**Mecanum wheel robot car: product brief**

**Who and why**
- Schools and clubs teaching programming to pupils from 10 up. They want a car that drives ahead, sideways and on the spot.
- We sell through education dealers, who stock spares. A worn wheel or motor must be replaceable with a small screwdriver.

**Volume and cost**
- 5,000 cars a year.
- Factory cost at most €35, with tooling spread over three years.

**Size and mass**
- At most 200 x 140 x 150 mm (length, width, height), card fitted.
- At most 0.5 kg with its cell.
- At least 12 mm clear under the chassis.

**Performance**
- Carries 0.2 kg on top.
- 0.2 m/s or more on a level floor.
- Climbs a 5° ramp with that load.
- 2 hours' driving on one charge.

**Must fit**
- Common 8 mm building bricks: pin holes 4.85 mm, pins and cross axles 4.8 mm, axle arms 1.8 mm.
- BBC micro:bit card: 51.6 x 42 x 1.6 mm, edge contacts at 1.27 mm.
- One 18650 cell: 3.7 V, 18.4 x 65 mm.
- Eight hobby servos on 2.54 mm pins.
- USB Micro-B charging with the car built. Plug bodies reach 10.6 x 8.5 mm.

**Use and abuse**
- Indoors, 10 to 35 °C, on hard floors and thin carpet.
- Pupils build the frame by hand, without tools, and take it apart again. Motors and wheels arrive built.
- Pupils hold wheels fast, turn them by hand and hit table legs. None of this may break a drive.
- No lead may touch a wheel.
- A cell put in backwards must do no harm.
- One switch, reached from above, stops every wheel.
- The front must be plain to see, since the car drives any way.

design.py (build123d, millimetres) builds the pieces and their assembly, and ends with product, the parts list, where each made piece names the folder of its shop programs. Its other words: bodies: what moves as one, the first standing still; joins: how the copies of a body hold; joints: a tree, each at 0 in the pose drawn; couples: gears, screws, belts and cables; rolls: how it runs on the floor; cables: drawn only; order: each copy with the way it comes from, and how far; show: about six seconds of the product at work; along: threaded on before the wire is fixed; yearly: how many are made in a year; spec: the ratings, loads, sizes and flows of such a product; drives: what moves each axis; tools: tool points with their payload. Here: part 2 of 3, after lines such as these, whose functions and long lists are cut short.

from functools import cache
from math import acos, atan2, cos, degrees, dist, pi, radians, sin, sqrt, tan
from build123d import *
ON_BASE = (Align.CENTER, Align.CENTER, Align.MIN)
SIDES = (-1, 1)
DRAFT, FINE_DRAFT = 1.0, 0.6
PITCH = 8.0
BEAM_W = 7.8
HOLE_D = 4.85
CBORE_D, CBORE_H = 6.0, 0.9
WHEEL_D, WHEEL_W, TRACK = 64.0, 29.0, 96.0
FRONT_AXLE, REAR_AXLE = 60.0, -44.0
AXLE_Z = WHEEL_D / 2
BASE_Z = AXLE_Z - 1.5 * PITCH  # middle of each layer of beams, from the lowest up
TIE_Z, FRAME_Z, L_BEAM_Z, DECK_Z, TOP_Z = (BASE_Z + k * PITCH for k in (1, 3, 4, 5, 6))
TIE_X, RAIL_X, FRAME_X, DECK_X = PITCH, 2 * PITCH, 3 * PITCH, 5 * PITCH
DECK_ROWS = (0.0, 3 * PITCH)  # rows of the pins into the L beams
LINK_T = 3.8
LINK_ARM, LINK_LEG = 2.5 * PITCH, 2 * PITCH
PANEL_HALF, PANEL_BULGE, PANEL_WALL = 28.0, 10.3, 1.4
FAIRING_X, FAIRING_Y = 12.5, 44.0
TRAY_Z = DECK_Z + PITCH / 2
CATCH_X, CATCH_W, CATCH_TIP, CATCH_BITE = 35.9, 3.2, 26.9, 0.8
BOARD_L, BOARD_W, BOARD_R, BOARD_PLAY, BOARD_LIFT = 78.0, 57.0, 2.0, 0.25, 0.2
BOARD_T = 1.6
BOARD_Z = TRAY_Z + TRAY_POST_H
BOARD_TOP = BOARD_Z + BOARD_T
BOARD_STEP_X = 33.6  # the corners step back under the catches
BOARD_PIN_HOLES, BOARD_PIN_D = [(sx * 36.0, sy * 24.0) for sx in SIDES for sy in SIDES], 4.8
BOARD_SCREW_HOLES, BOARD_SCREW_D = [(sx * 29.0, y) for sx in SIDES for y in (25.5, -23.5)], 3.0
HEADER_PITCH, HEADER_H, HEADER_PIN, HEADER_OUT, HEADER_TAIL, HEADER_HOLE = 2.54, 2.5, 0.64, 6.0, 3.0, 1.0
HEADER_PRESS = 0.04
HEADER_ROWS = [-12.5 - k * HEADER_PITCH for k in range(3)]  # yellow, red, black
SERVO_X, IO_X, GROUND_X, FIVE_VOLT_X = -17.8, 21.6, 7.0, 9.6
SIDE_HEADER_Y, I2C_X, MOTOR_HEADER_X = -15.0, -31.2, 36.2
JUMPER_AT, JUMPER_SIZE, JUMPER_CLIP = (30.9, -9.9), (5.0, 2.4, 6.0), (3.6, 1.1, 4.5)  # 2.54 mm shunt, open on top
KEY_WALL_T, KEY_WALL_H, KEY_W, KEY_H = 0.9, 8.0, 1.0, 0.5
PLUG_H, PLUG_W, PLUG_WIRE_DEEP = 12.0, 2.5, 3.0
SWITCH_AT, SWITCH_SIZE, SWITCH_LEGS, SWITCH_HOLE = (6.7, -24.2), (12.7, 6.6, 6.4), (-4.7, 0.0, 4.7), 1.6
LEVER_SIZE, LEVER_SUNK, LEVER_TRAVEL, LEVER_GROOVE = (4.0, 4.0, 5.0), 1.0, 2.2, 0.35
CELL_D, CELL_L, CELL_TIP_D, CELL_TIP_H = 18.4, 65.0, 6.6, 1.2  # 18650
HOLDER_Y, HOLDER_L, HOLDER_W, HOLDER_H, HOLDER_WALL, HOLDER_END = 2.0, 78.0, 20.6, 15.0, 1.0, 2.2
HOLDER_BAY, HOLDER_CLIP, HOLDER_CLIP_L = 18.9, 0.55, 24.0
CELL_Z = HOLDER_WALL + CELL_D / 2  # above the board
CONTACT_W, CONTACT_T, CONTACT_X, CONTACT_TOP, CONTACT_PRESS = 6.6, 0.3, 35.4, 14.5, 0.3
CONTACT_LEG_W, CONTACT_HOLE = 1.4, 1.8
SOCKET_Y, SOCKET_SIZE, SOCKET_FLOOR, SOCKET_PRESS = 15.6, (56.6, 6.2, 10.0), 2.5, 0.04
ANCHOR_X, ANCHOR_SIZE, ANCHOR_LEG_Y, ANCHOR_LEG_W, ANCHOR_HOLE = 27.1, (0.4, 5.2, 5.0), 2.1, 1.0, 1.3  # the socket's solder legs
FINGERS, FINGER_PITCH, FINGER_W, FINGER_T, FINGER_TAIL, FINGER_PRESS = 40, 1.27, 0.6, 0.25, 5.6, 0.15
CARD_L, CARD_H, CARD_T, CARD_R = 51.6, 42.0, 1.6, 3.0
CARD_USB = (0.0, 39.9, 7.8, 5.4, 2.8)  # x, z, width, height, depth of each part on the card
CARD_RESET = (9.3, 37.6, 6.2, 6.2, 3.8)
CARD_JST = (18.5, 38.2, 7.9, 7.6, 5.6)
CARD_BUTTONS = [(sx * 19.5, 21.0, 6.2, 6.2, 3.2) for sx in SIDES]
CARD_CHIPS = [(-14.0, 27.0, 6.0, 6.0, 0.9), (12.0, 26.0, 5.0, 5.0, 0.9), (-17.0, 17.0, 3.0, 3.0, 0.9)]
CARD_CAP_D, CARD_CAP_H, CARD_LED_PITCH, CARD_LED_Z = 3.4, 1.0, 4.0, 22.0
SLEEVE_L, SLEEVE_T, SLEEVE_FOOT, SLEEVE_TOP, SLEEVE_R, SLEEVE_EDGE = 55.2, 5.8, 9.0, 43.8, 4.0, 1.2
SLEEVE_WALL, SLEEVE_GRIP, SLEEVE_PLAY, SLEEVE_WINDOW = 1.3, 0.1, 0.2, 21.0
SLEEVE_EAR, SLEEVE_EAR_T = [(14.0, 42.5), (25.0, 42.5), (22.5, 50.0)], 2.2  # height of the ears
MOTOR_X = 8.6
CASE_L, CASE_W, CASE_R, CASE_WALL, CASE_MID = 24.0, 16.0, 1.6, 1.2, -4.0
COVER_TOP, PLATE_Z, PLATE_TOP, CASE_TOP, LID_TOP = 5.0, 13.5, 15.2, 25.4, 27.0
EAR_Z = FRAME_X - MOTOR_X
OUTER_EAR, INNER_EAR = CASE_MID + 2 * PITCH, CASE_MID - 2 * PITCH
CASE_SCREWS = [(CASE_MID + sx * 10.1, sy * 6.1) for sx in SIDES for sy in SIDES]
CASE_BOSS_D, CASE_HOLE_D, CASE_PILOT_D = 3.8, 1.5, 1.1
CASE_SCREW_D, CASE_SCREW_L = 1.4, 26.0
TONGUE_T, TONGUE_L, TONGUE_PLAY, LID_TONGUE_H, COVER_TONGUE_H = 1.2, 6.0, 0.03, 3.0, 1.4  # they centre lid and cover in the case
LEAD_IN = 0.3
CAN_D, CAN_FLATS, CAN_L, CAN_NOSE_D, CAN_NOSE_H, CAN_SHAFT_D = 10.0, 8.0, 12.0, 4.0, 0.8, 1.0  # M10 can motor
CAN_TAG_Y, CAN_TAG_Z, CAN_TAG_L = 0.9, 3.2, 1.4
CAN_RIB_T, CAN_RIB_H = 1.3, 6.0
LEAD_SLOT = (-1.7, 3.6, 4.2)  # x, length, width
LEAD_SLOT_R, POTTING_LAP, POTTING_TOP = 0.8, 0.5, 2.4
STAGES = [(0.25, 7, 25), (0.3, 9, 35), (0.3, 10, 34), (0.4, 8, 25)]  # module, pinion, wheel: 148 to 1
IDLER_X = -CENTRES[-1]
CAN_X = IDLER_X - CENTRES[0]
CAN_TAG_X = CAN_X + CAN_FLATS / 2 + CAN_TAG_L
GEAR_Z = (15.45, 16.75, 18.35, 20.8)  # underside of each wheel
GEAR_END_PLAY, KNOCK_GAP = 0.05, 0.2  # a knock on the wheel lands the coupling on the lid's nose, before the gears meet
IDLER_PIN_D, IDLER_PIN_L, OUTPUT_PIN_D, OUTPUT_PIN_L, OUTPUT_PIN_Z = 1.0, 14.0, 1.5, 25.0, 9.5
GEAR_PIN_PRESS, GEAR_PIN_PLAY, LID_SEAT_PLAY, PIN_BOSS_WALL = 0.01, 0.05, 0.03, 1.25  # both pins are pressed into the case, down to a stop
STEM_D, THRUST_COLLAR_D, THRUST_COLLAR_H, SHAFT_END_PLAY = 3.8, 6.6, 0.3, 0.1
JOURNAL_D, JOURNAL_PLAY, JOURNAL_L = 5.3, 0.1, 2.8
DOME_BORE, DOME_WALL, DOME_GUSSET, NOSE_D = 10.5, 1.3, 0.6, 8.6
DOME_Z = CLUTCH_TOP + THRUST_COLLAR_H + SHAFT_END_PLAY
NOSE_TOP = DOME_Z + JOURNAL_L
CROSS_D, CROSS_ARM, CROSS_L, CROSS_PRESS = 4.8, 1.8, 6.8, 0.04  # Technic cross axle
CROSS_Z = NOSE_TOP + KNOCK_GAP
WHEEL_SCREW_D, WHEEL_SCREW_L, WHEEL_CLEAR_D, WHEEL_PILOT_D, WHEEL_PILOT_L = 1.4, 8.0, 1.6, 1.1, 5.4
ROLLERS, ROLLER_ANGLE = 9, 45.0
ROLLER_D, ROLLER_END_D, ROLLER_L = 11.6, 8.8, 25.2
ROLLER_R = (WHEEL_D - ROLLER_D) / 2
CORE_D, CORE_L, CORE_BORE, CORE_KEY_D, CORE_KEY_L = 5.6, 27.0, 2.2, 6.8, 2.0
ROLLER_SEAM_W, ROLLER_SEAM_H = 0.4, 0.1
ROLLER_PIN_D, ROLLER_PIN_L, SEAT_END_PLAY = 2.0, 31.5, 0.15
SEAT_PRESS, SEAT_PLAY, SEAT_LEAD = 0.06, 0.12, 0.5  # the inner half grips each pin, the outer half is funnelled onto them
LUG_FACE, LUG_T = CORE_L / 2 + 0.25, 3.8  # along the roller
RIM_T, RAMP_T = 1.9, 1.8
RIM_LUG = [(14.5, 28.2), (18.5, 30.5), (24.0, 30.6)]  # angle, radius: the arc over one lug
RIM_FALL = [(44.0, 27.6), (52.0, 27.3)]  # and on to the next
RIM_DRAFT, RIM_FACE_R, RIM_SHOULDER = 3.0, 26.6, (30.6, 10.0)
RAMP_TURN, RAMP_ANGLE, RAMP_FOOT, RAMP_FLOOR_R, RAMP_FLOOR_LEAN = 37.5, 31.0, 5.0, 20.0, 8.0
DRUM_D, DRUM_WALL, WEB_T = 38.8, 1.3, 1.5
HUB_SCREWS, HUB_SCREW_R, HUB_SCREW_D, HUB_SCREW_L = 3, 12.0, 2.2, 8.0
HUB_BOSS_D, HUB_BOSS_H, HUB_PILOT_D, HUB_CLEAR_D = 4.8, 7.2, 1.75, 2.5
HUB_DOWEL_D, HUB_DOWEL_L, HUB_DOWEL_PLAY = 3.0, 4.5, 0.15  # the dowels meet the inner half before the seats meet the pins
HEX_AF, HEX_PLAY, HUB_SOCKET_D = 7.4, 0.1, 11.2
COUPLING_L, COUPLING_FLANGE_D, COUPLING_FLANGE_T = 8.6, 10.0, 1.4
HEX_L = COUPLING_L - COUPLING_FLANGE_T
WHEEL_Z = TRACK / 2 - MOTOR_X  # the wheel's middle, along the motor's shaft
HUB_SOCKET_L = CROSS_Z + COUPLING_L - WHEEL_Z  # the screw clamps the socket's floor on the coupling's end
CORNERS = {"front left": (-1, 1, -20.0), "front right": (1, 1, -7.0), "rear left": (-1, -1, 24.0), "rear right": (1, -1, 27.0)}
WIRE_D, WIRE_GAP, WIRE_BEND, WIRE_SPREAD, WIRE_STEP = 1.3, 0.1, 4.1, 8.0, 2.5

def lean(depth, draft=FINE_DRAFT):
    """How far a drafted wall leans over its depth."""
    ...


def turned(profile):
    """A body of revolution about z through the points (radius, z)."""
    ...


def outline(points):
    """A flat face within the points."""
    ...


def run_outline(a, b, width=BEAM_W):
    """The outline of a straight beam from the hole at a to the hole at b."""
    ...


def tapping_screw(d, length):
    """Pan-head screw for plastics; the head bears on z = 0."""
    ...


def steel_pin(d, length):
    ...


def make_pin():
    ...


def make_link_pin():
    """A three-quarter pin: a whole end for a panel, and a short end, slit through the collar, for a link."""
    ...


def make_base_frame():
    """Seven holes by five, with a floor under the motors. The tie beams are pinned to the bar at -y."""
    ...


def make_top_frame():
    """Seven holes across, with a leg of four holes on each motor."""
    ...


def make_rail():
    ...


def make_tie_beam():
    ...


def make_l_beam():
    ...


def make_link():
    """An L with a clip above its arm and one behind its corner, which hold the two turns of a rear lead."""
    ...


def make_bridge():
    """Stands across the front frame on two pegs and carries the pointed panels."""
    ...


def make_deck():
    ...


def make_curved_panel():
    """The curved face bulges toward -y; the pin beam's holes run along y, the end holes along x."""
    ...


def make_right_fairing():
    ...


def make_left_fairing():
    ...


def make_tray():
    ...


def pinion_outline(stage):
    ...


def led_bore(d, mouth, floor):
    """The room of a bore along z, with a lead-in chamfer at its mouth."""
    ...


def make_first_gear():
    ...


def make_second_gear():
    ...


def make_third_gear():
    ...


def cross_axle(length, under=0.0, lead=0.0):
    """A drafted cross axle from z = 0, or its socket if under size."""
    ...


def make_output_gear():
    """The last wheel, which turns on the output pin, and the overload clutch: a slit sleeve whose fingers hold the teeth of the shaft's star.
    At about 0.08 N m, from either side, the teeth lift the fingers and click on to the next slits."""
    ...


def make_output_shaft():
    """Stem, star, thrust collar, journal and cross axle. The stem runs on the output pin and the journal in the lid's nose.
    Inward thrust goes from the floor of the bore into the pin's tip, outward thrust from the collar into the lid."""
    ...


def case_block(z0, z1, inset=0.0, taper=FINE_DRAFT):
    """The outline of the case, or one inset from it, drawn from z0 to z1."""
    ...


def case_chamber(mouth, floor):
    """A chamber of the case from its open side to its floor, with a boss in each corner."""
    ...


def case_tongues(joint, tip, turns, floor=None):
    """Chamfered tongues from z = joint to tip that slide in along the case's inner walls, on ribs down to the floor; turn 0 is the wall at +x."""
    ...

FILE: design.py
def make_motor_case():
    rib_x = CAN_X + CAN_FLATS / 2 + 0.05
    with BuildPart() as case:
        add([case_block(EAR_Z, COVER_TOP), case_block(EAR_Z, CASE_TOP)])
        with BuildPart():  # forked ears
            with BuildSketch(Plane.XZ):
                with Locations((CASE_MID, EAR_Z)):
                    SlotCenterToCenter(OUTER_EAR - INNER_EAR, BEAM_W)
                    Rectangle(CASE_L - CASE_WALL, PITCH, mode=Mode.SUBTRACT)
            extrude(amount=CASE_W / 2, both=True)
            with BuildSketch(Plane.XY.offset(EAR_Z)):
                Rectangle(8 * PITCH, 2 * CBORE_H)
            extrude(amount=PITCH / 2, taper=-FINE_DRAFT, both=True, mode=Mode.SUBTRACT)
        add([case_chamber(COVER_TOP, PLATE_Z), case_chamber(CASE_TOP, PLATE_TOP)], mode=Mode.SUBTRACT)
        with Locations(*[Location((x, s * CASE_W / 2, EAR_Z), (90 * s, 0, 0)) for x in (OUTER_EAR, INNER_EAR) for s in SIDES]):
            Cylinder(HOLE_D / 2, PITCH, align=ON_BASE, mode=Mode.SUBTRACT)
            Cylinder(CBORE_D / 2, CBORE_H, align=ON_BASE, mode=Mode.SUBTRACT)
        with BuildSketch(Plane.XY.offset(PLATE_Z)):  # rib against the flat of the can
            with Locations((rib_x + CAN_RIB_T / 2, 0)):
                Rectangle(CAN_RIB_T, CASE_W - CASE_WALL)
        extrude(amount=-CAN_RIB_H, taper=FINE_DRAFT)
        foot, boss = OUTPUT_PIN_Z - CASE_WALL, OUTPUT_PIN_D / 2 + PIN_BOSS_WALL
        add(turned([(0, foot), (boss - lean(PLATE_Z - foot), foot), (boss, PLATE_Z), (0, PLATE_Z)]))
        for x, d, floor, gear in ((IDLER_X, IDLER_PIN_D, PLATE_Z, GEAR_Z[0]), (0, OUTPUT_PIN_D, OUTPUT_PIN_Z, GEAR_Z[1])):  # thrust bosses, pin seats
            with Locations((x, 0, PLATE_TOP)):
                Cylinder(d / 2 + PIN_BOSS_WALL, gear - GEAR_END_PLAY - PLATE_TOP, align=ON_BASE)
            with Locations((x, 0)):
                add(led_bore(d - GEAR_PIN_PRESS, gear - GEAR_END_PLAY, floor), mode=Mode.SUBTRACT)
        with Locations((CAN_X, 0)):
            add(led_bore(CAN_NOSE_D + 0.02, PLATE_Z, PLATE_TOP), mode=Mode.SUBTRACT)
        with Locations(*CASE_SCREWS):
            r = CASE_HOLE_D / 2
            wall = [(r + lean(abs(z - PLATE_Z)), z) for z in (COVER_TOP, PLATE_Z, CASE_TOP)]
            add(turned([(0, COVER_TOP), *wall, (0, CASE_TOP)]), mode=Mode.SUBTRACT)
    return case.part


def make_motor_lid():
    """Its dome closes over the clutch and carries the shaft's outer bearing, close to the middle of the wheel."""
    room, dome, roof = DOME_BORE / 2, DOME_BORE / 2 + DOME_WALL, DOME_Z + DOME_WALL
    seat, boss = PLATE_Z + IDLER_PIN_L + SHAFT_END_PLAY, IDLER_PIN_D / 2 + PIN_BOSS_WALL
    with BuildPart() as lid:
        add(case_block(CASE_TOP, LID_TOP, 0.1, taper=5))
        add(turned([
            (0, LID_TOP), (dome + DOME_GUSSET, LID_TOP), (dome, LID_TOP + DOME_GUSSET), (dome - lean(roof - LID_TOP), roof - DOME_GUSSET),
            (dome - 1, roof), (NOSE_D / 2 + 0.3, roof), (NOSE_D / 2, NOSE_TOP), (0, NOSE_TOP)]))
        with Locations((IDLER_X, 0, CASE_TOP)):  # boss over the idler pin
            Cone(boss, boss - 0.2, seat + 1 - CASE_TOP, align=ON_BASE)
        add(turned([(0, CASE_TOP), (room, CASE_TOP), (room - lean(DOME_Z - CASE_TOP), DOME_Z), (0, DOME_Z)]), mode=Mode.SUBTRACT)
        add(led_bore(JOURNAL_D + JOURNAL_PLAY, DOME_Z, NOSE_TOP), mode=Mode.SUBTRACT)
        with Locations((IDLER_X, 0)):
            add(led_bore(IDLER_PIN_D + LID_SEAT_PLAY, CASE_TOP, seat), mode=Mode.SUBTRACT)
        add(case_tongues(CASE_TOP, CASE_TOP - LID_TONGUE_H, (0, 90, 180, 270)))
        with Locations(*[(x, y, LID_TOP) for x, y in CASE_SCREWS]):
            Hole(CASE_HOLE_D / 2)
    return lid.part


def dowel(d, length):
    return turned([(0, 0), (d / 2, 0), (d / 2 - lean(length), length - LEAD_IN), (d / 2 - LEAD_IN, length), (0, length)])


def make_motor_cover():
    slot_x, slot_l, slot_w = LEAD_SLOT
    with BuildPart() as cover:
        add(case_block(COVER_TOP, 0, 0.1))
        add(case_chamber(COVER_TOP, CASE_WALL), mode=Mode.SUBTRACT)
        with Locations((CAN_X, 0, CASE_WALL)):  # ring that holds the can against the plate
            Cylinder(CAN_FLATS / 2 - 1, PLATE_Z - CAN_L - CASE_WALL, align=ON_BASE)
            Cylinder(CAN_NOSE_D / 2, PLATE_Z - CAN_L - CASE_WALL, align=ON_BASE, mode=Mode.SUBTRACT)
        add(case_tongues(COVER_TOP, COVER_TOP + COVER_TONGUE_H, (0, 90, 270), floor=CASE_WALL))
        with Locations(*[(x, y, COVER_TOP) for x, y in CASE_SCREWS]):
            Hole(CASE_PILOT_D / 2)
        with BuildSketch():
            with Locations((slot_x, 0)):
                RectangleRounded(slot_l, slot_w, LEAD_SLOT_R)
        extrude(amount=CASE_WALL, mode=Mode.SUBTRACT)
    return cover.part


def make_potting():
    """Hot melt that fills the cover's slot, spreads behind it and takes the pull of the leads."""
    x, long, wide = LEAD_SLOT
    with BuildPart() as potting:
        for lap, z, top in ((0, 0, CASE_WALL), (POTTING_LAP, CASE_WALL, POTTING_TOP)):
            with BuildSketch(Plane.XY.offset(z)):
                with Locations((x, 0)):
                    RectangleRounded(long + 2 * lap, wide + 2 * lap, LEAD_SLOT_R + lap)
            extrude(amount=top - z)
        with Locations(*[Location((CAN_TAG_X, s * CAN_TAG_Y, CAN_TAG_Z - WIRE_BEND), (90, 0, 0)) for s in SIDES]):
            Torus(WIRE_BEND, WIRE_D / 2 + 0.02, mode=Mode.SUBTRACT)
    return potting.part


def make_can_motor():
    """Front face on z = 0, solder tags toward +x."""
    with BuildPart() as can:
        with BuildSketch():
            Circle(CAN_D / 2)
            Rectangle(CAN_FLATS, CAN_D, mode=Mode.INTERSECT)
        extrude(amount=-CAN_L)
        chamfer(can.faces().sort_by(Axis.Z)[-1].edges(), 0.3)
        Cylinder(CAN_NOSE_D / 2, CAN_NOSE_H, align=ON_BASE)
        with Locations(*[(CAN_FLATS / 2 + CAN_TAG_L / 2, s * CAN_TAG_Y, CAN_TAG_Z - PLATE_Z) for s in SIDES]):
            Box(CAN_TAG_L, 1.0, 0.3)
        with Locations((0, 0, CAN_NOSE_H)):
            Hole(CAN_SHAFT_D / 2 + 0.02, CAN_L)
    return can.part


def make_can_rotor():
    """The can motor's shaft with its pressed-on pinion."""
    with BuildPart() as rotor:
        with Locations((0, 0, CAN_NOSE_H - CAN_L + GEAR_END_PLAY)):
            Cylinder(CAN_SHAFT_D / 2, CAN_L + 1, align=ON_BASE)
        with BuildSketch(Plane.XY.offset(CAN_NOSE_H + 0.1)):
            add(pinion_outline(0))
        extrude(amount=GEAR_Z[1] - PLATE_Z - CAN_NOSE_H)
    return rotor.part


# ---------------------------------------------------------------- wheel


def make_roller_core():
    r, end, key, mouth = CORE_D / 2, CORE_L / 2, CORE_KEY_L / 2, CORE_BORE / 2 + lean(CORE_L / 2)
    half = [(CORE_KEY_D / 2, key), (r + 0.15, key), (r, end - 0.2), (r - 0.2, end), (mouth + 0.2, end), (mouth, end - 0.2)]
    return turned(half + [(CORE_BORE / 2, 0)] + [(x, -z) for x, z in reversed(half)])


def make_roller_tread():
    end = ROLLER_L / 2
    with BuildPart() as tread:
        with BuildSketch(Plane.XZ) as section:
            with BuildLine():
                ThreePointArc((ROLLER_END_D / 2, -end), (ROLLER_D / 2, 0), (ROLLER_END_D / 2, end))
                Polyline((ROLLER_END_D / 2, end), (CORE_BORE, end), (CORE_BORE, -end), (ROLLER_END_D / 2, -end))
            make_face()
            fillet(section.vertices().group_by(Axis.X)[-1], 0.4)
        revolve(axis=Axis.Z)
        add(turned([(ROLLER_D / 2 - ROLLER_SEAM_H, 0), *[(ROLLER_D / 2 + ROLLER_SEAM_H, s * ROLLER_SEAM_W) for s in SIDES]]), mode=Mode.SUBTRACT)  # seam
        add(make_roller_core(), mode=Mode.SUBTRACT)
    return tread.part


def make_roller_pin():
    return steel_pin(ROLLER_PIN_D, ROLLER_PIN_L)


def roller_place(hand, k=0):
    """The middle of roller k in the wheel, z along the roller; hand is 1 for a right-hand wheel."""
    return Rot(0, 0, k * 360 / ROLLERS) * Pos(ROLLER_R, 0, 0) * Rot(-hand * ROLLER_ANGLE, 0, 0)


def hub_tooth(lug=0.0, ramp=0.0, floor=None):
    """The fold of a right-hand rim that carries roller 0: behind the lug's face and above the ramp, each set back as given."""
    under, turn, slope = WHEEL_W / 2 - RIM_T, radians(RAMP_TURN), radians(RAMP_ANGLE)
    out, along = Vector(cos(turn), sin(turn), 0), Vector(-sin(turn), cos(turn), 0)
    normal = Vector(0, 0, cos(slope)) - along * sin(slope)
    with BuildPart() as tooth:
        with Locations(Rot(0, 0, RAMP_TURN) * Pos(DRUM_D / 2 - DRUM_WALL / 2, 0, 0)):
            Box(WHEEL_D / 2 - DRUM_D / 2 + 2, WHEEL_D / 2, WHEEL_W / 2, align=(Align.MIN, Align.CENTER, Align.MIN))
        split(bisect_by=Plane(roller_place(1)).offset(LUG_FACE + lug))
        split(bisect_by=Plane(along * RAMP_FOOT + (0, 0, under), z_dir=normal).offset(ramp))
        if floor:
            split(bisect_by=Plane(out * floor + (0, 0, WHEEL_W / 2), z_dir=out + (0, 0, lean(1, RAMP_FLOOR_LEAN))))
    return tooth.part


def rim_outline(inset):
    """The rim seen along the axle: a round crest over each lug, and a long fall to the next."""

    def spots(rows, k):
        return [Vector(r - inset, 0).rotate(Axis.Z, angle + k * 360 / ROLLERS) for angle, r in rows]

    with BuildSketch() as sketch:
        with BuildLine():
            for k in range(ROLLERS):
                crest = ThreePointArc(*spots(RIM_LUG, k))
                Polyline(crest @ 1, *spots(RIM_FALL, k), spots(RIM_LUG, k + 1)[0])
        make_face()
    return sketch.face()


def pin_seat(d):
    """The room of one roller pin's end, the way in for it along the axle, and a funnel round both."""
    end, face = ROLLER_PIN_L / 2 + SEAT_END_PLAY, Plane(roller_place(1)).offset(LUG_FACE)
    with BuildPart() as seat:
        with Locations(roller_place(1)):
            Cylinder(d / 2, end, align=ON_BASE)
        with BuildSketch(Plane.YZ.offset(ROLLER_R)):
            tip, wide = end / sqrt(2), d / 2 / sqrt(2)
            add(outline([(0, 0), (tip + wide + 0.15, 0), (tip + wide, tip - wide), (tip, tip)]))
        extrude(amount=d / 2 + 0.002, both=True)
        with BuildSketch(face.offset(-SEAT_LEAD)):
            add(run_outline((0, 0), (0, end - LUG_FACE + d / 4), d + 4 * SEAT_LEAD))
        extrude(amount=2.4 * SEAT_LEAD, taper=45)
        split(bisect_by=face.offset(-SEAT_LEAD / 2))
    return seat.part


@cache
def hub_rim(seat_d):
    """The folded, saw-toothed rim and the drum of a right-hand half, with the open seats of the pins."""
    top, under, drum = WHEEL_W / 2, WHEEL_W / 2 - RIM_T, DRUM_D / 2
    foot = drum - lean(top, DRAFT)
    with BuildPart() as rim:
        with Locations((0, 0, under)):
            Cylinder(WHEEL_D / 2, RIM_T, align=ON_BASE)
        with PolarLocations(0, ROLLERS):
            add(hub_tooth())
        for z in (top / 4, top + 1):
            with BuildSketch(Plane.XY.offset(z)):
                add(rim_outline(lean(z - top / 2, RIM_DRAFT)))
        loft(ruled=True, mode=Mode.INTERSECT)
        with BuildSketch(Plane.XZ):  # the lugs fall away toward the wheel's face
            with BuildLine():
                shoulder = RadiusArc((RIM_FACE_R, top), RIM_SHOULDER, PITCH)
                Polyline(shoulder @ 1, (WHEEL_D / 2, top / 2), (WHEEL_D / 2, top + 1), (RIM_FACE_R - 2, top + 1), shoulder @ 0)
            make_face()
        revolve(axis=Axis.Z, mode=Mode.SUBTRACT)
        Cone(foot, drum, top, align=ON_BASE)
        with PolarLocations(0, ROLLERS):
            add(hub_tooth(LUG_T, RAMP_T, RAMP_FLOOR_R), mode=Mode.SUBTRACT)
            add(pin_seat(seat_d), mode=Mode.SUBTRACT)
        with Locations((0, 0, WEB_T)):
            Cone(foot - DRUM_WALL, drum - DRUM_WALL, top - WEB_T, align=ON_BASE, mode=Mode.SUBTRACT)
    return rim.part


def hub_half(hand, inner):
    """Half a hub with its rim toward +z. The inner half grips the roller pins and takes the screws; the outer has the dowels and the coupling's socket."""
    with BuildPart() as half:
        add(hub_rim(ROLLER_PIN_D + (-SEAT_PRESS if inner else SEAT_PLAY)))
        if hand < 0:
            mirror(about=Plane.XZ, mode=Mode.REPLACE)
        if inner:
            with PolarLocations(HUB_SCREW_R, HUB_SCREWS):
                Cone(HUB_BOSS_D / 2 + 0.1, HUB_BOSS_D / 2, HUB_BOSS_H, align=ON_BASE)
                Cone(HUB_PILOT_D / 2 + lean(HUB_BOSS_H / 2), HUB_PILOT_D / 2 - lean(HUB_BOSS_H / 2), HUB_BOSS_H, align=ON_BASE, mode=Mode.SUBTRACT)
            with PolarLocations(HUB_SCREW_R, HUB_SCREWS, start_angle=180):
                Hole((HUB_DOWEL_D + HUB_DOWEL_PLAY) / 2)
            with BuildSketch():
                RegularPolygon((HEX_AF + HEX_PLAY) / 2, 6, major_radius=False)
            extrude(amount=WEB_T, mode=Mode.SUBTRACT)
            with Locations((0, 0, WEB_T / 2)):
                Cone(HEX_AF / 2, HEX_AF / 2 + 0.7, WEB_T / 2, align=ON_BASE, mode=Mode.SUBTRACT)
        else:
            Cone(HUB_SOCKET_D / 2 + 0.15, HUB_SOCKET_D / 2, HUB_SOCKET_L + WEB_T, align=ON_BASE)
            with BuildSketch():
                RegularPolygon((HEX_AF + HEX_PLAY) / 2 - lean(HEX_L - HUB_SOCKET_L), 6, major_radius=False)
            extrude(amount=HUB_SOCKET_L, taper=FINE_DRAFT, mode=Mode.SUBTRACT)
            Hole(WHEEL_CLEAR_D / 2)
            with Locations(Rot(180, 0, 0)):
                with PolarLocations(HUB_SCREW_R, HUB_SCREWS, start_angle=180):
                    add(dowel(HUB_DOWEL_D, HUB_DOWEL_L))
            with PolarLocations(HUB_SCREW_R, HUB_SCREWS):
                Hole(HUB_CLEAR_D / 2)
    return half.part


def make_right_inner_hub():
    return hub_half(1, True)


def make_right_outer_hub():
    return hub_half(1, False)


def make_left_inner_hub():
    return hub_half(-1, True)


def make_left_outer_hub():
    return hub_half(-1, False)


def make_coupling():
    with BuildPart() as coupling:
        Cylinder(COUPLING_FLANGE_D / 2, COUPLING_FLANGE_T, align=ON_BASE)
        with BuildSketch(Plane.XY.offset(COUPLING_FLANGE_T)):
            RegularPolygon(HEX_AF / 2, 6, major_radius=False)
        extrude(amount=HEX_L, taper=FINE_DRAFT)
        chamfer(coupling.faces().sort_by(Axis.Z)[-1].edges(), 0.4)
        add(cross_axle(CROSS_L, CROSS_PRESS), mode=Mode.SUBTRACT)
        Cone(CROSS_ARM, CROSS_ARM / 2, 0.9, align=ON_BASE, mode=Mode.SUBTRACT)
        Hole(WHEEL_CLEAR_D / 2)
    return coupling.part


# ---------------------------------------------------------------- board, cell and card


def header_spots(count):
    return [((k - (count - 1) / 2) * HEADER_PITCH, 0) for k in range(count)]


LONG_HEADERS = [Location((x, y)) for y in HEADER_ROWS for x in (SERVO_X, IO_X)]
POWER_HEADERS = [Location((x, HEADER_ROWS[1]), 90) for x in (FIVE_VOLT_X, GROUND_X)]
I2C_HEADER = Location((I2C_X, SIDE_HEADER_Y), 90)
MOTOR_HEADERS = [Location((s * MOTOR_HEADER_X, SIDE_HEADER_Y), -90 * s) for s in SIDES]
JUMPER = Location(JUMPER_AT)
HEADERS = [(p, 8) for p in LONG_HEADERS] + [(p, 3) for p in POWER_HEADERS] + [(p, 4) for p in (I2C_HEADER, *MOTOR_HEADERS)] + [(JUMPER, 2)]
ANCHOR_LEGS = [(sx * ANCHOR_X, SOCKET_Y + sy * ANCHOR_LEG_Y) for sx in SIDES for sy in SIDES]


def board_outline():
    y, step = BOARD_W / 2, CATCH_TIP + CATCH_BITE
    quarter = [(BOARD_L / 2, step - BOARD_R), (BOARD_L / 2 - BOARD_R / 2, step), (BOARD_STEP_X, step), (BOARD_STEP_X - 1, y)]
    right = [(px, -py) for px, py in reversed(quarter)] + quarter
    return right + [(-px, -py) for px, py in right]


def make_board():
    with BuildPart() as board:
        with BuildSketch():
            add(outline(board_outline()))
            legs = [(SWITCH_AT[0] + x, SWITCH_AT[1]) for x in SWITCH_LEGS]
            pins = [(place * Pos(spot)).position for place, count in HEADERS for spot in header_spots(count)]
            tags = [(s * CONTACT_X, HOLDER_Y) for s in SIDES]
            mounts = [(BOARD_PIN_D, BOARD_PIN_HOLES), (BOARD_SCREW_D, BOARD_SCREW_HOLES), (ANCHOR_HOLE, ANCHOR_LEGS)]
            for d, spots in mounts + [(SWITCH_HOLE, legs), (HEADER_HOLE, pins), (CONTACT_HOLE, tags)]:
                with Locations(*spots):
                    Circle(d / 2, mode=Mode.SUBTRACT)
        extrude(amount=BOARD_T)
    return board.part


def header_bar(count, keyed=False):
    with BuildPart() as bar:
        with BuildSketch():
            with Locations(*header_spots(count)):
                RegularPolygon((HEADER_PITCH - 0.06) / 2, 8, major_radius=False, rotation=22.5)
            Rectangle((count - 1) * HEADER_PITCH, HEADER_PITCH / 2)
            with Locations(*header_spots(count)):
                Rectangle(HEADER_PIN - HEADER_PRESS, HEADER_PIN - HEADER_PRESS, mode=Mode.SUBTRACT)
        extrude(amount=HEADER_H)
        if keyed:  # a wall on +y with a groove for the rib of each plug
            with Locations((0, (PLUG_W + KEY_WALL_T) / 2 + 0.05, 0)):
                Box(count * HEADER_PITCH, KEY_WALL_T, KEY_WALL_H, align=ON_BASE)
            with Locations((0, PLUG_W / 2, 0)):
                Box(count * HEADER_PITCH, 0.6, HEADER_H, align=ON_BASE)
            with Locations(*[(s * HEADER_PITCH, PLUG_W / 2, HEADER_H) for s in SIDES]):
                Box(KEY_W + 0.2, 2 * KEY_H + 0.2, KEY_WALL_H, align=ON_BASE, mode=Mode.SUBTRACT)
    return bar.part


def header_pins(count):
    with BuildPart() as pins:
        with Locations(*[(x, y, -HEADER_TAIL) for x, y in header_spots(count)]):
            Box(HEADER_PIN, HEADER_PIN, HEADER_TAIL + HEADER_H + HEADER_OUT, align=ON_BASE)
        chamfer(pins.edges().group_by(Axis.Z)[-1], 0.2)
    return pins.part


def make_motor_plug():
    with BuildPart() as plug:
        Box(2 * HEADER_PITCH - 0.1, PLUG_W, PLUG_H, align=ON_BASE)
        with Locations((0, PLUG_W / 2, 0)):
            Box(KEY_W, 2 * KEY_H, KEY_WALL_H, align=ON_BASE)
        with Locations(*header_spots(2)):
            Box(HEADER_PIN - HEADER_PRESS, HEADER_PIN - HEADER_PRESS, HEADER_OUT + 0.5, align=ON_BASE, mode=Mode.SUBTRACT)
        with Locations(*[(x, y, PLUG_H) for x, y in header_spots(2)]):
            Hole(WIRE_D / 2 + 0.1, PLUG_WIRE_DEEP)
    return plug.part


def make_jumper_cap():
    """The pull-off shunt that gives the card's pin 0 to the buzzer."""
    with BuildPart() as cap:
        Box(*JUMPER_SIZE, align=ON_BASE)
        chamfer(cap.edges().group_by(Axis.Z)[-1], 0.2)
        with Locations((0, 0, 1)):
            Box(*JUMPER_CLIP[:2], JUMPER_SIZE[2], align=ON_BASE, mode=Mode.SUBTRACT)
        with Locations(*header_spots(2)):
            Box(HEADER_PIN + 0.1, HEADER_PIN + 0.1, 1, align=ON_BASE, mode=Mode.SUBTRACT)
    return cap.part

def make_jumper_clip():
    with BuildPart() as clip:
        with Locations((0, 0, 1)):
            Box(*JUMPER_CLIP, align=ON_BASE)
        Box(HEADER_PITCH - 2 * HEADER_PIN, JUMPER_CLIP[1], JUMPER_CLIP[2], align=ON_BASE, mode=Mode.SUBTRACT)
        with Locations(*header_spots(2)):
            Box(HEADER_PIN - HEADER_PRESS, HEADER_PIN - HEADER_PRESS, JUMPER_SIZE[2], align=ON_BASE, mode=Mode.SUBTRACT)
    return clip.part


def make_switch_body():
    with BuildPart() as body:
        Box(*SWITCH_SIZE, align=ON_BASE)
        fillet(body.edges().filter_by(Axis.X).group_by(Axis.Z)[-1], 0.4)
        with Locations((0, 0, SWITCH_SIZE[2] - LEVER_SUNK)):
            Box(LEVER_SIZE[0] + LEVER_TRAVEL, LEVER_SIZE[1] + 0.2, LEVER_SUNK, align=ON_BASE, mode=Mode.SUBTRACT)
        with Locations(*[(x, 0, -HEADER_TAIL) for x in SWITCH_LEGS]):
            Box(1.2, 0.4, HEADER_TAIL, align=ON_BASE)
    return body.part


def make_switch_lever():
    with BuildPart() as lever:
        Box(*LEVER_SIZE, align=ON_BASE)
        with Locations((0, 0, LEVER_SIZE[2])):
            with GridLocations(LEVER_SIZE[0] / 4, 0, 3, 1):
                Box(LEVER_GROOVE, LEVER_SIZE[1], 2 * LEVER_GROOVE, mode=Mode.SUBTRACT)
    return lever.part


def make_cell():
    with BuildPart() as cell:
        Cylinder(CELL_D / 2, CELL_L - CELL_TIP_H / 2, align=ON_BASE)
        fillet(cell.edges().filter_by(GeomType.CIRCLE), 0.8)
        Cylinder(CELL_TIP_D / 2, CELL_L, align=ON_BASE)
    return cell.part


def make_cell_holder():
    with BuildPart() as holder:
        Box(HOLDER_L, HOLDER_W, HOLDER_H, align=ON_BASE)
        fillet(holder.edges().filter_by(Axis.Z), 0.6)
        with BuildSketch(Plane.YZ):
            with Locations((0, HOLDER_WALL + (HOLDER_BAY + HOLDER_H) / 2)):
                SlotCenterToCenter(HOLDER_H, HOLDER_BAY, rotation=90)
        extrude(amount=HOLDER_L / 2 - HOLDER_END, both=True, mode=Mode.SUBTRACT)
        with BuildSketch(Plane.YZ):  # clips that close over the cell
            for s in SIDES:
                wall = HOLDER_BAY / 2 + 0.05
                add(outline([(s * wall, CELL_Z + 1.2), (s * (CELL_D / 2 - HOLDER_CLIP), HOLDER_H - 1.4), (s * wall, HOLDER_H)]))
        extrude(amount=HOLDER_CLIP_L / 2, both=True)
        with Locations(*[(s * (CONTACT_X - 0.6), 0, HOLDER_WALL) for s in SIDES]):  # flat floor under the contacts
            Box(HOLDER_L - 2 * HOLDER_END - 2 * CONTACT_X + 1.2, CELL_D, HOLDER_H, align=ON_BASE, mode=Mode.SUBTRACT)
        with Locations(*[(s * CONTACT_X, 0, 0) for s in SIDES]):
            Box(CONTACT_T, CONTACT_LEG_W, HOLDER_H, mode=Mode.SUBTRACT)
    return holder.part


def make_cell_contact():
    """A leaf that rises from its solder leg, curls over toward -x and presses on the end of the cell."""
    reach = CONTACT_X - CELL_L / 2 + CONTACT_PRESS - CONTACT_T / 2
    curl = (reach - 0.4) / 2
    with BuildPart() as contact:
        with BuildSketch(Plane.XZ):
            with BuildLine():
                rise = Line((0, HOLDER_WALL), (0, CONTACT_TOP - curl))
                top = RadiusArc(rise @ 1, (-2 * curl, CONTACT_TOP - curl), -curl)
                Polyline(top @ 1, (-reach, CELL_Z), (-2 * curl + 0.3, CELL_Z - 3))
                offset(amount=CONTACT_T / 2, side=Side.BOTH, kind=Kind.INTERSECTION)
            make_face()
        extrude(amount=CONTACT_W / 2, both=True)
        with Locations((0, 0, HOLDER_WALL)):
            Box(PITCH, PITCH, 1, align=(Align.CENTER, Align.CENTER, Align.MAX), mode=Mode.SUBTRACT)
        with Locations((0, 0, -HEADER_TAIL)):
            Box(CONTACT_T, CONTACT_LEG_W, HEADER_TAIL + HOLDER_WALL + 1, align=ON_BASE)
    return contact.part


def make_card_socket():
    with BuildPart() as socket:
        Box(*SOCKET_SIZE, align=ON_BASE)
        with Locations((0, 0, SOCKET_FLOOR)):
            Box(CARD_L - SOCKET_PRESS, CARD_T - SOCKET_PRESS, SOCKET_SIZE[2], align=ON_BASE, mode=Mode.SUBTRACT)
        with BuildSketch(Plane.XY.offset(SOCKET_SIZE[2] - 0.6)):  # lead-in
            Rectangle(CARD_L - SOCKET_PRESS, CARD_T - SOCKET_PRESS)
        extrude(amount=0.6, taper=-40, mode=Mode.SUBTRACT)
        with Locations((0, CARD_T / 2 - FINGER_PRESS, 0)):  # channel of the contacts
            Box(FINGERS * FINGER_PITCH, 0.8 + FINGER_PRESS, SOCKET_SIZE[2] - 1, align=(Align.CENTER, Align.MIN, Align.MIN), mode=Mode.SUBTRACT)
            Box(FINGERS * FINGER_PITCH, SOCKET_SIZE[1], FINGER_T, align=(Align.CENTER, Align.MIN, Align.MIN), mode=Mode.SUBTRACT)
        with Locations(*[(s * ANCHOR_X, 0) for s in SIDES]):
            add(make_socket_anchor(), mode=Mode.SUBTRACT)
    return socket.part


def make_socket_anchor():
    """A plate moulded into one end of the card socket. Its two legs are soldered through the board and take the card's leverage."""
    thick, wide, high = ANCHOR_SIZE
    with BuildPart() as anchor:
        with Locations((0, 0, high / 4)):
            Box(thick, wide, high, align=ON_BASE)
        with Locations(*[(0, s * ANCHOR_LEG_Y, -HEADER_TAIL) for s in SIDES]):
            Box(thick, ANCHOR_LEG_W, HEADER_TAIL + high, align=ON_BASE)
    return anchor.part


def make_socket_contacts():
    face, back, high = CARD_T / 2 - FINGER_PRESS, CARD_T / 2 + 0.8, SOCKET_SIZE[2] - 1.5
    side = [(FINGER_TAIL, 0), (FINGER_TAIL, FINGER_T), (back, FINGER_T), (back, 3), (face + FINGER_T, high - 2), (back, high)]
    side += [(back - FINGER_T, high), (face, high - 2), (back - FINGER_T, 3), (back - FINGER_T, 0)]
    with BuildPart() as finger:
        with BuildSketch(Plane.YZ):
            add(outline(side))
        extrude(amount=FINGER_W / 2, both=True)
    with BuildPart() as contacts:
        with GridLocations(FINGER_PITCH, 0, FINGERS, 1):
            add(finger.part)
    return contacts.part


def card_part(part, face, grow=0.0, up=0.0):
    """The box of one part on the front (face 1) or back (face -1) of the card, with room round it and above it."""
    x, z, wide, high, deep = part
    with BuildPart() as box:
        with Locations((x, face * (CARD_T + deep + grow) / 2, z + up / 2)):
            Box(wide + 2 * grow, deep + grow, high + 2 * grow + up)
    return box.part


def make_card():
    with BuildPart() as card:
        with BuildSketch(Plane.XZ):
            RectangleRounded(CARD_L, CARD_H, CARD_R, align=(Align.CENTER, Align.MIN))
        extrude(amount=CARD_T / 2, both=True)
        add([card_part(chip, -1) for chip in CARD_CHIPS])
        with BuildSketch(Plane.XZ.offset(-CARD_T / 2)):  # display
            with Locations((0, CARD_LED_Z)):
                with GridLocations(CARD_LED_PITCH, CARD_LED_PITCH, 5, 5):
                    Rectangle(0.8, 1.6)
        extrude(amount=-0.5)
    return card.part


def make_card_shells():
    """The steel USB shell and the three buttons."""
    x, z, wide, high, deep = CARD_USB
    with BuildPart() as shells:
        with BuildSketch(Plane.XY.offset(z - high / 2)):
            with Locations((x, -(CARD_T + deep) / 2)):
                Rectangle(wide, deep)
            chamfer(vertices().group_by(Axis.Y)[-1], 1.0)
        extrude(amount=high)
        offset(amount=-0.3, openings=shells.faces().sort_by(Axis.Z)[-1], kind=Kind.INTERSECTION)
        with Locations((x, -CARD_T / 2 - deep + 1.1, z - 0.3)):
            Box(wide - 2.8, 0.6, high - 0.6)
        for part, face in [(CARD_RESET, -1)] + [(button, 1) for button in CARD_BUTTONS]:
            add(card_part(part, face))
            with Locations(Location((part[0], face * (CARD_T / 2 + part[4]), part[1]), (-90 * face, 0, 0))):
                Cylinder(CARD_CAP_D / 2, CARD_CAP_H, align=ON_BASE)
    return shells.part


def make_card_battery_socket():
    x, z, wide, high, deep = CARD_JST
    mid = -(CARD_T + deep) / 2
    with BuildPart() as socket:  # JST PH, two poles
        add(card_part(CARD_JST, -1))
        with Locations((x, mid, z + 1)):
            Box(wide - 1.6, deep - 1.6, high - 1, mode=Mode.SUBTRACT)
        with Locations((x, mid - deep / 2, z + 2)):
            Box(3.0, 2, high - 3, mode=Mode.SUBTRACT)
        with Locations(*[(x + s, mid + 0.6, z - 1) for s in SIDES]):
            Box(0.5, 0.5, high - 2)
    return socket.part


def sleeve_pocket(below=0.0):
    """The room of the card, which the sleeve grips at its edges, and of the chips on its back."""
    with BuildPart() as pocket:
        with BuildSketch(Plane.XZ) as face:
            with Locations((0, -below)):
                Rectangle(CARD_L, CARD_H + below, align=(Align.CENTER, Align.MIN))
            fillet(face.vertices().group_by(Axis.Y)[-1], CARD_R)
        extrude(amount=CARD_T / 2 - SLEEVE_GRIP, both=True)
        with Locations((0, -CARD_T / 2, -below)):
            Box(CARD_L - 8, 2 * (CARD_CHIPS[0][4] + 0.05), 31 + below, align=ON_BASE)
    return pocket.part


def make_sleeve():
    with BuildPart() as sleeve:
        with BuildSketch(Plane.XZ) as face:
            with Locations((0, SLEEVE_FOOT)):
                Rectangle(SLEEVE_L, SLEEVE_TOP - SLEEVE_FOOT, align=(Align.CENTER, Align.MIN))
            fillet(face.vertices().group_by(Axis.Y)[-1], SLEEVE_R)
        extrude(amount=SLEEVE_T / 2, both=True)
        fillet(sleeve.edges().filter_by(Plane.XZ).filter_by_position(Axis.Z, SLEEVE_FOOT + 1, SLEEVE_TOP), SLEEVE_EDGE)
        with BuildSketch(Plane.XZ.offset(-0.3)) as ears:
            for s in SIDES:
                add(outline([(s * x, z) for x, z in SLEEVE_EAR]))
            fillet(ears.vertices().group_by(Axis.Y)[-1], 1.2)
        extrude(amount=SLEEVE_EAR_T / 2, both=True)
        for x, z, wide, high, deep in (CARD_USB, CARD_JST):  # hoods round the two sockets
            with BuildSketch(Plane.XY.offset(SLEEVE_TOP - 0.3)):
                with Locations((x, 0)):
                    RectangleRounded(wide + 2 * (SLEEVE_WALL + SLEEVE_PLAY), CARD_T / 2 + deep + SLEEVE_WALL + SLEEVE_PLAY, 1.2, align=(Align.CENTER, Align.MAX))
            extrude(amount=z - high / 2 - SLEEVE_WALL - SLEEVE_TOP)
        add(sleeve_pocket(), mode=Mode.SUBTRACT)
        add(sleeve_ports(), mode=Mode.SUBTRACT)
        with BuildSketch(Plane.XZ):  # windows of the display and the two buttons
            with Locations((0, CARD_LED_Z)):
                RectangleRounded(SLEEVE_WINDOW, SLEEVE_WINDOW, 2)
            with Locations(*[button[:2] for button in CARD_BUTTONS]):
                Rectangle(CARD_BUTTONS[0][2] + 2 * SLEEVE_PLAY, CARD_BUTTONS[0][3] + 2 * SLEEVE_PLAY)
        extrude(amount=-SLEEVE_T, mode=Mode.SUBTRACT)
        with BuildSketch(Plane.XZ):
            with Locations(CARD_RESET[:2]):
                Rectangle(CARD_RESET[2] + 2 * SLEEVE_PLAY, CARD_RESET[3] + 2 * SLEEVE_PLAY)
        extrude(amount=2 * SLEEVE_T, mode=Mode.SUBTRACT)
    return sleeve.part


def sleeve_ports(up=PITCH):
    """The openings for the card's two sockets, through the top of the sleeve."""
    with BuildPart() as ports:
        for x, z, wide, high, deep in (CARD_USB, CARD_JST):
            with Locations((x, -CARD_T / 2 + 2 * SLEEVE_GRIP, z - high / 2 - SLEEVE_PLAY)):
                Box(wide + 2 * SLEEVE_PLAY, deep + SLEEVE_PLAY + 2 * SLEEVE_GRIP, high + up, align=(Align.CENTER, Align.MAX, Align.MIN))
    return ports.part


# ---------------------------------------------------------------- where the copies stand

UP, DOWN = [0, 0, 1], [0, 0, -1]
AXLES = {1: FRONT_AXLE, -1: REAR_AXLE}
MOTORS = [Plane((sx * MOTOR_X, AXLES[sy], AXLE_Z), x_dir=(0, sy, 0), z_dir=(sx, 0, 0)).location for sx, sy, _ in CORNERS.values()]
HANDS = [-sx * sy for sx, sy, _ in CORNERS.values()]  # the upper rollers form an X
WHEEL_TURNS = [sx * sy * 90 - sx * ahead for sx, sy, ahead in CORNERS.values()]
WHEELS = [motor * Pos(0, 0, WHEEL_Z) * Rot(0, 0, turn) for motor, turn in zip(MOTORS, WHEEL_TURNS)]
ROLLER_PLACES = [wheel * roller_place(hand, k) for wheel, hand in zip(WHEELS, HANDS) for k in range(ROLLERS)]
ROLLER_PINS = [place * Pos(0, 0, -ROLLER_PIN_L / 2) for place in ROLLER_PLACES]
HUB_SCREW_PLACES = [wheel * spot * Pos(0, 0, WEB_T) for wheel in WHEELS for spot in PolarLocations(HUB_SCREW_R, HUB_SCREWS).locations]


def gear_train(turn):
    """Rotor, three compound gears and output in a motor's frame, with their teeth in mesh when the output stands at turn."""
    spots = [(CAN_X, PLATE_Z), (IDLER_X, GEAR_Z[0]), (0, GEAR_Z[1]), (IDLER_X, GEAR_Z[2]), (0, GEAR_Z[3])]
    turns = [turn]
    for k in reversed(range(4)):
        (_, driver, driven), toward = STAGES[k], 0 if spots[k + 1][0] > spots[k][0] else 180
        turns.insert(0, (toward + (180 - driven * (turns[0] - toward - 180)) / driver) % 360)
    return [Pos(x, 0, z) * Rot(0, 0, angle) for (x, z), angle in zip(spots, turns)]


ROTORS, FIRST_GEARS, SECOND_GEARS, THIRD_GEARS, OUTPUT_GEARS = zip(*[[motor * gear for gear in gear_train(turn)] for motor, turn in zip(MOTORS, WHEEL_TURNS)])

FRONT_BAR, REAR_BAR = FRONT_AXLE + INNER_EAR, REAR_AXLE - INNER_EAR  # the rows of the motors' inner ears
FRONT_END, REAR_END = FRONT_AXLE + OUTER_EAR, REAR_AXLE - OUTER_EAR
MIDDLE = (FRONT_AXLE + REAR_AXLE) / 2
BRIDGE_Y = FAIRING_Y + 1.5 * PITCH
RED_PANEL_Y = REAR_END + LINK_ARM
ON_BOARD = Pos(0, 0, BOARD_TOP)
CARD_PLACE = ON_BOARD * Pos(0, SOCKET_Y, SOCKET_FLOOR)
PLUGS = [ON_BOARD * header * Pos(k * HEADER_PITCH, 0, HEADER_H) for k, header in zip((-1, 1, 1, -1), MOTOR_HEADERS * 2)]


def pin_pairs(rows):
    """For each row (x, y, z, first, second) a pin on the left and one on the right, with the two copies that it joins."""
    return [((s * x, y, z), *[name if isinstance(name, str) else name[k] for name in names]) for x, y, z, *names in rows for k, s in enumerate(SIDES)]


def both(name, first=1):
    return f"{name}-{first}", f"{name}-{first + 1}"


HALF = PITCH / 2
UPRIGHT_PINS = pin_pairs([
    (FRAME_X, FRONT_END, BASE_Z + HALF, "Base frame-1", both("Motor case")),
    (FRAME_X, FRONT_BAR, BASE_Z + HALF, "Base frame-1", both("Motor case")),
    (FRAME_X, REAR_BAR, BASE_Z + HALF, "Base frame-2", both("Motor case", 3)),
    (FRAME_X, REAR_END, BASE_Z + HALF, "Base frame-2", both("Motor case", 3)),
    (TIE_X, FRONT_BAR, BASE_Z + HALF, "Base frame-1", both("Tie beam")),
    (TIE_X, REAR_BAR, BASE_Z + HALF, "Base frame-2", both("Tie beam")),
    (FRAME_X, FRONT_BAR, FRAME_Z - HALF, both("Motor case"), "Top frame-1"),
    (FRAME_X, REAR_BAR, FRAME_Z - HALF, both("Motor case", 3), "Top frame-2"),
    (TIE_X, FRONT_BAR, FRAME_Z + HALF, "Top frame-1", both("Blue L beam")),
    (TIE_X, REAR_BAR, FRAME_Z + HALF, "Top frame-2", both("Black L beam")),
    (RAIL_X, FRONT_BAR - 3 * PITCH, FRAME_Z + HALF, both("Rail"), both("Blue L beam")),
    (RAIL_X, REAR_BAR + PITCH, FRAME_Z + HALF, both("Rail"), both("Black L beam")),
    (RAIL_X, REAR_BAR + 2 * PITCH, FRAME_Z + HALF, both("Rail"), both("Black L beam")),
    (RAIL_X, DECK_ROWS[1], DECK_Z - HALF, both("Blue L beam"), "Deck-1"),
    (RAIL_X, DECK_ROWS[0], DECK_Z - HALF, both("Black L beam"), "Deck-1"),
    (DECK_X, PITCH, TRAY_Z, "Deck-1", "Tray-1"),
])
LEVEL_PINS = pin_pairs([
    (RAIL_X, BRIDGE_Y - HALF, DECK_Z, "Bridge-1", ("Left fairing-1", "Right fairing-1")),
    (FRAME_X, BRIDGE_Y - HALF, DECK_Z, "Bridge-1", ("Left fairing-1", "Right fairing-1")),
    (RAIL_X, RED_PANEL_Y + HALF, TOP_Z, "Tray-1", "Red panel-1"),
])
GREY_PINS = pin_pairs([
    (RAIL_X, FRONT_BAR - PITCH, FRAME_Z + HALF, both("Rail"), both("Blue L beam")),
    (DECK_X, 3 * PITCH, TRAY_Z, "Deck-1", "Tray-1"),
])
LINK_PINS = pin_pairs([
    (PANEL_HALF, RED_PANEL_Y, TOP_Z, both("Link"), "Red panel-1"),
    (PANEL_HALF, REAR_END, L_BEAM_Z, both("Link"), "Black panel-2"),
])


if __name__ == "__main__":
    pin, link_pin, l_beam, panel, link = make_pin(), make_link_pin(), make_l_beam(), make_curved_panel(), make_link()
    base_frame, top_frame, tie_beam, rail = make_base_frame(), make_top_frame(), make_tie_beam(), make_rail()
    case, lid, cover, can, rotor = make_motor_case(), make_motor_lid(), make_motor_cover(), make_can_motor(), make_can_rotor()
    first, second, third, output = make_first_gear(), make_second_gear(), make_third_gear(), make_output_gear()
    shaft, potting, wheel_screw = make_output_shaft(), make_potting(), tapping_screw(WHEEL_SCREW_D, WHEEL_SCREW_L)
    idler_pin, output_pin = steel_pin(IDLER_PIN_D, IDLER_PIN_L), steel_pin(OUTPUT_PIN_D, OUTPUT_PIN_L)
    case_screw, hub_screw = tapping_screw(CASE_SCREW_D, CASE_SCREW_L), tapping_screw(HUB_SCREW_D, HUB_SCREW_L)
    right_inner, right_outer, left_inner, left_outer = make_right_inner_hub(), make_right_outer_hub(), make_left_inner_hub(), make_left_outer_hub()
    coupling, core, tread, roller_pin = make_coupling(), make_roller_core(), make_roller_tread(), make_roller_pin()
    bar_8, bar_3, pins_8, pins_3, pins_4 = header_bar(8), header_bar(3), header_pins(8), header_pins(3), header_pins(4)
    keyed_bar, plug, contact, anchor = header_bar(4, keyed=True), make_motor_plug(), make_cell_contact(), make_socket_anchor()
    assembly = Compound(children=[
        *[Location((0, y, BASE_Z), turn) * base_frame for y, turn in ((FRONT_AXLE + CASE_MID, 0), (REAR_AXLE - CASE_MID, 180))],  # Base frame
        *[Pos(s * TIE_X, MIDDLE, TIE_Z) * tie_beam for s in SIDES],  # Tie beam
        *[Location((0, y, FRAME_Z), turn) * top_frame for y, turn in ((FRONT_BAR, 0), (REAR_BAR, 180))],  # Top frame
        *[Pos(s * RAIL_X, MIDDLE, FRAME_Z) * rail for s in SIDES],  # Rail
        *[Location((s * RAIL_X, FRONT_BAR, L_BEAM_Z), (0, 90 - 90 * s, 0)) * l_beam for s in SIDES],  # Blue L beam
        *[Location((s * RAIL_X, REAR_BAR, L_BEAM_Z), (180, 90 - 90 * s, 0)) * l_beam for s in SIDES],  # Black L beam
        *[Location((0, y, L_BEAM_Z), turn) * panel for y, turn in ((FRONT_END, 180), (REAR_END, 0))],  # Black panel
        Location((0, RED_PANEL_Y, TOP_Z)) * panel,  # Red panel-1
        *[Plane.YZ.location * Pos(REAR_END, TOP_Z, s * (PANEL_HALF + LINK_T / 2)) * link for s in SIDES],  # Link
        Location((0, BRIDGE_Y, DECK_Z), (90, 0, 0)) * make_bridge(),  # Bridge-1
        Location((-FAIRING_X, FAIRING_Y, DECK_Z)) * make_left_fairing(),  # Left fairing-1
        Location((FAIRING_X, FAIRING_Y, DECK_Z)) * make_right_fairing(),  # Right fairing-1
        Location((0, 0, DECK_Z)) * make_deck(),  # Deck-1
        Location((0, 0, TRAY_Z)) * make_tray(),  # Tray-1
        *[Location(at) * pin for at, _, _ in UPRIGHT_PINS],  # Pin
        *[Location(at, (90, 0, 90)) * pin for at, _, _ in LEVEL_PINS],  # Pin
        *[Location(at) * pin for at, _, _ in GREY_PINS],  # Grey pin
        *[Location(at, (0, -90 if at[0] > 0 else 90, 0)) * link_pin for at, _, _ in LINK_PINS],  # Link pin
        *[motor * case for motor in MOTORS],  # Motor case
        *[motor * lid for motor in MOTORS],  # Motor lid
        *[motor * cover for motor in MOTORS],  # Motor cover
        *[motor * potting for motor in MOTORS],  # Potting
        *[motor * Pos(x, y, LID_TOP) * case_screw for motor in MOTORS for x, y in CASE_SCREWS],  # Case screw
        *[motor * Pos(IDLER_X, 0, PLATE_Z) * idler_pin for motor in MOTORS],  # Idler pin
        *[motor * Pos(0, 0, OUTPUT_PIN_Z) * output_pin for motor in MOTORS],  # Output pin
        *[motor * Pos(CAN_X, 0, PLATE_Z) * can for motor in MOTORS],  # Can motor
        *[place * rotor for place in ROTORS],  # Can rotor
        *[place * first for place in FIRST_GEARS],  # First gear
        *[place * second for place in SECOND_GEARS],  # Second gear
        *[place * third for place in THIRD_GEARS],  # Third gear
        *[place * output for place in OUTPUT_GEARS],  # Output gear
        *[wheel * Pos(0, 0, -WHEEL_Z) * shaft for wheel in WHEELS],  # Output shaft
        *[wheel * Pos(0, 0, CROSS_Z - WHEEL_Z) * coupling for wheel in WHEELS],  # Coupling
        *[wheel * Rot(180, 0, 0) * right_inner for wheel, hand in zip(WHEELS, HANDS) if hand > 0],  # Right inner hub
        *[wheel * right_outer for wheel, hand in zip(WHEELS, HANDS) if hand > 0],  # Right outer hub
        *[wheel * Rot(180, 0, 0) * left_inner for wheel, hand in zip(WHEELS, HANDS) if hand < 0],  # Left inner hub
        *[wheel * left_outer for wheel, hand in zip(WHEELS, HANDS) if hand < 0],  # Left outer hub
        *[place * hub_screw for place in HUB_SCREW_PLACES],  # Hub screw
        *[wheel * Pos(0, 0, HUB_SOCKET_L + WEB_T) * wheel_screw for wheel in WHEELS],  # Wheel screw
        *[place * roller_pin for place in ROLLER_PINS],  # Roller pin
        *[place * core for place in ROLLER_PLACES],  # Roller core
        *[place * tread for place in ROLLER_PLACES],  # Roller tread
        Location((0, 0, BOARD_Z)) * make_board(),  # Driver board-1
        *[ON_BOARD * place * bar_8 for place in LONG_HEADERS[0:2]],  # Yellow header bar
        *[ON_BOARD * place * bar_8 for place in LONG_HEADERS[2:4]],  # Red header bar
        *[ON_BOARD * place * bar_8 for place in LONG_HEADERS[4:6]],  # Black header bar
        *[ON_BOARD * place * pins_8 for place in LONG_HEADERS],  # Header pins
        ON_BOARD * POWER_HEADERS[0] * bar_3,  # Red power bar-1
        ON_BOARD * POWER_HEADERS[1] * bar_3,  # Black power bar-1
        *[ON_BOARD * place * pins_3 for place in POWER_HEADERS],  # Power pins
        ON_BOARD * I2C_HEADER * header_bar(4),  # Bus header bar-1
        ON_BOARD * I2C_HEADER * pins_4,  # Bus header pins-1
        *[ON_BOARD * place * keyed_bar for place in MOTOR_HEADERS],  # Motor header bar
        *[ON_BOARD * place * pins_4 for place in MOTOR_HEADERS],  # Motor header pins
        *[place * plug for place in PLUGS],  # Motor plug
        ON_BOARD * JUMPER * header_bar(2),  # Jumper bar-1
        ON_BOARD * JUMPER * header_pins(2),  # Jumper pins-1
        ON_BOARD * JUMPER * Pos(0, 0, HEADER_H) * make_jumper_cap(),  # Jumper cap-1
        ON_BOARD * JUMPER * Pos(0, 0, HEADER_H) * make_jumper_clip(),  # Jumper clip-1
        ON_BOARD * Pos(SWITCH_AT) * make_switch_body(),  # Power switch body-1
        ON_BOARD * Pos(SWITCH_AT) * Pos(-LEVER_TRAVEL / 2, 0, SWITCH_SIZE[2] - LEVER_SUNK) * make_switch_lever(),  # Power switch lever-1
        ON_BOARD * Pos(0, HOLDER_Y, 0) * make_cell_holder(),  # Cell holder-1
        *[ON_BOARD * Location((s * CONTACT_X, HOLDER_Y, 0), 90 - 90 * s) * contact for s in SIDES],  # Cell contact
        ON_BOARD * Location((CELL_L / 2, HOLDER_Y, CELL_Z), (0, -90, 0)) * make_cell(),  # Cell-1
        ON_BOARD * Pos(0, SOCKET_Y, 0) * make_card_socket(),  # Card socket-1
        ON_BOARD * Pos(0, SOCKET_Y, 0) * make_socket_contacts(),  # Socket contacts-1
        *[ON_BOARD * Pos(s * ANCHOR_X, SOCKET_Y, 0) * anchor for s in SIDES],  # Socket anchor
        CARD_PLACE * make_card(),  # Card-1
        CARD_PLACE * make_card_shells(),  # Card shells-1
        CARD_PLACE * make_card_battery_socket(),  # Card battery socket-1
        CARD_PLACE * make_sleeve(),  # Sleeve-1
    ])


# ---------------------------------------------------------------- the product

RED, BLACK, GREY, PALE = "#e3202f plastic", "#1c1d21 plastic", "#b4b4b8 plastic", "#d9d7d6 plastic"
MOTOR_NAME = "brushed can motor M10, 10 x 8 x 12, 3 to 6 V, 11000 rpm at 3 V, 0.7 A stalled at 4.8 V, with brass pinion"
CARD_NAME = "BBC micro:bit controller card, 3.3 V 30 mA, with radio, accelerometer and compass"
HOLDER_NAME = "cell holder 1 x 18650 for circuit boards, leaf contacts, 3 A"
SOCKET_NAME = "upright edge socket for micro:bit, 40 contacts at 1.27 mm, with four solder legs"
JUMPER_NAME = "jumper shunt, 2.54 mm pitch, open top, 3 A"
SWITCH_NAME = "slide switch SPDT, 12.7 x 6.6, 3 A"
KEYED_NAME = "keyed pin header 1x4, 2.54 mm pitch, 3 A"


def moulded(folder, finish, material="ABS"):
    return {"folder": folder, "material": material, "finish": finish}


def bought(name, material, finish, grams, **more):
    return {"bought": name, "material": material, "finish": finish, "grams": grams, **more}


def header(count):
    return f"colour-coded header strip, {count} pins at 2.54 mm, 3 A"


def copies(name, count, first=1):
    return [f"{name}-{first + k}" for k in range(count)]


def point(place):
    return [round(v, 4) for v in place.position]


def way(place, sign=1):
    return [round(sign * v, 6) for v in place.z_axis.direction]


def put(names, come=None, travel=20):
    return {"put": [names] if isinstance(names, str) else list(names), **({"from": come, "travel": travel} if come else {})}


PINS = list(zip(copies("Pin", len(UPRIGHT_PINS + LEVEL_PINS)) + copies("Grey pin", len(GREY_PINS)), UPRIGHT_PINS + LEVEL_PINS + GREY_PINS))


def pins_in(*pieces):
    """The pins that are pushed into these pieces first."""
    return [name for name, (_, first, _) in PINS if first.rpartition("-")[0] in pieces]


TRAIN = [("Third gear", THIRD_GEARS), ("Second gear", SECOND_GEARS), ("First gear", FIRST_GEARS), ("Can rotor", ROTORS)]
bodies, joints, couples, drives, joins, groups, tyres = {"chassis": []}, [], [], [], [], [], []
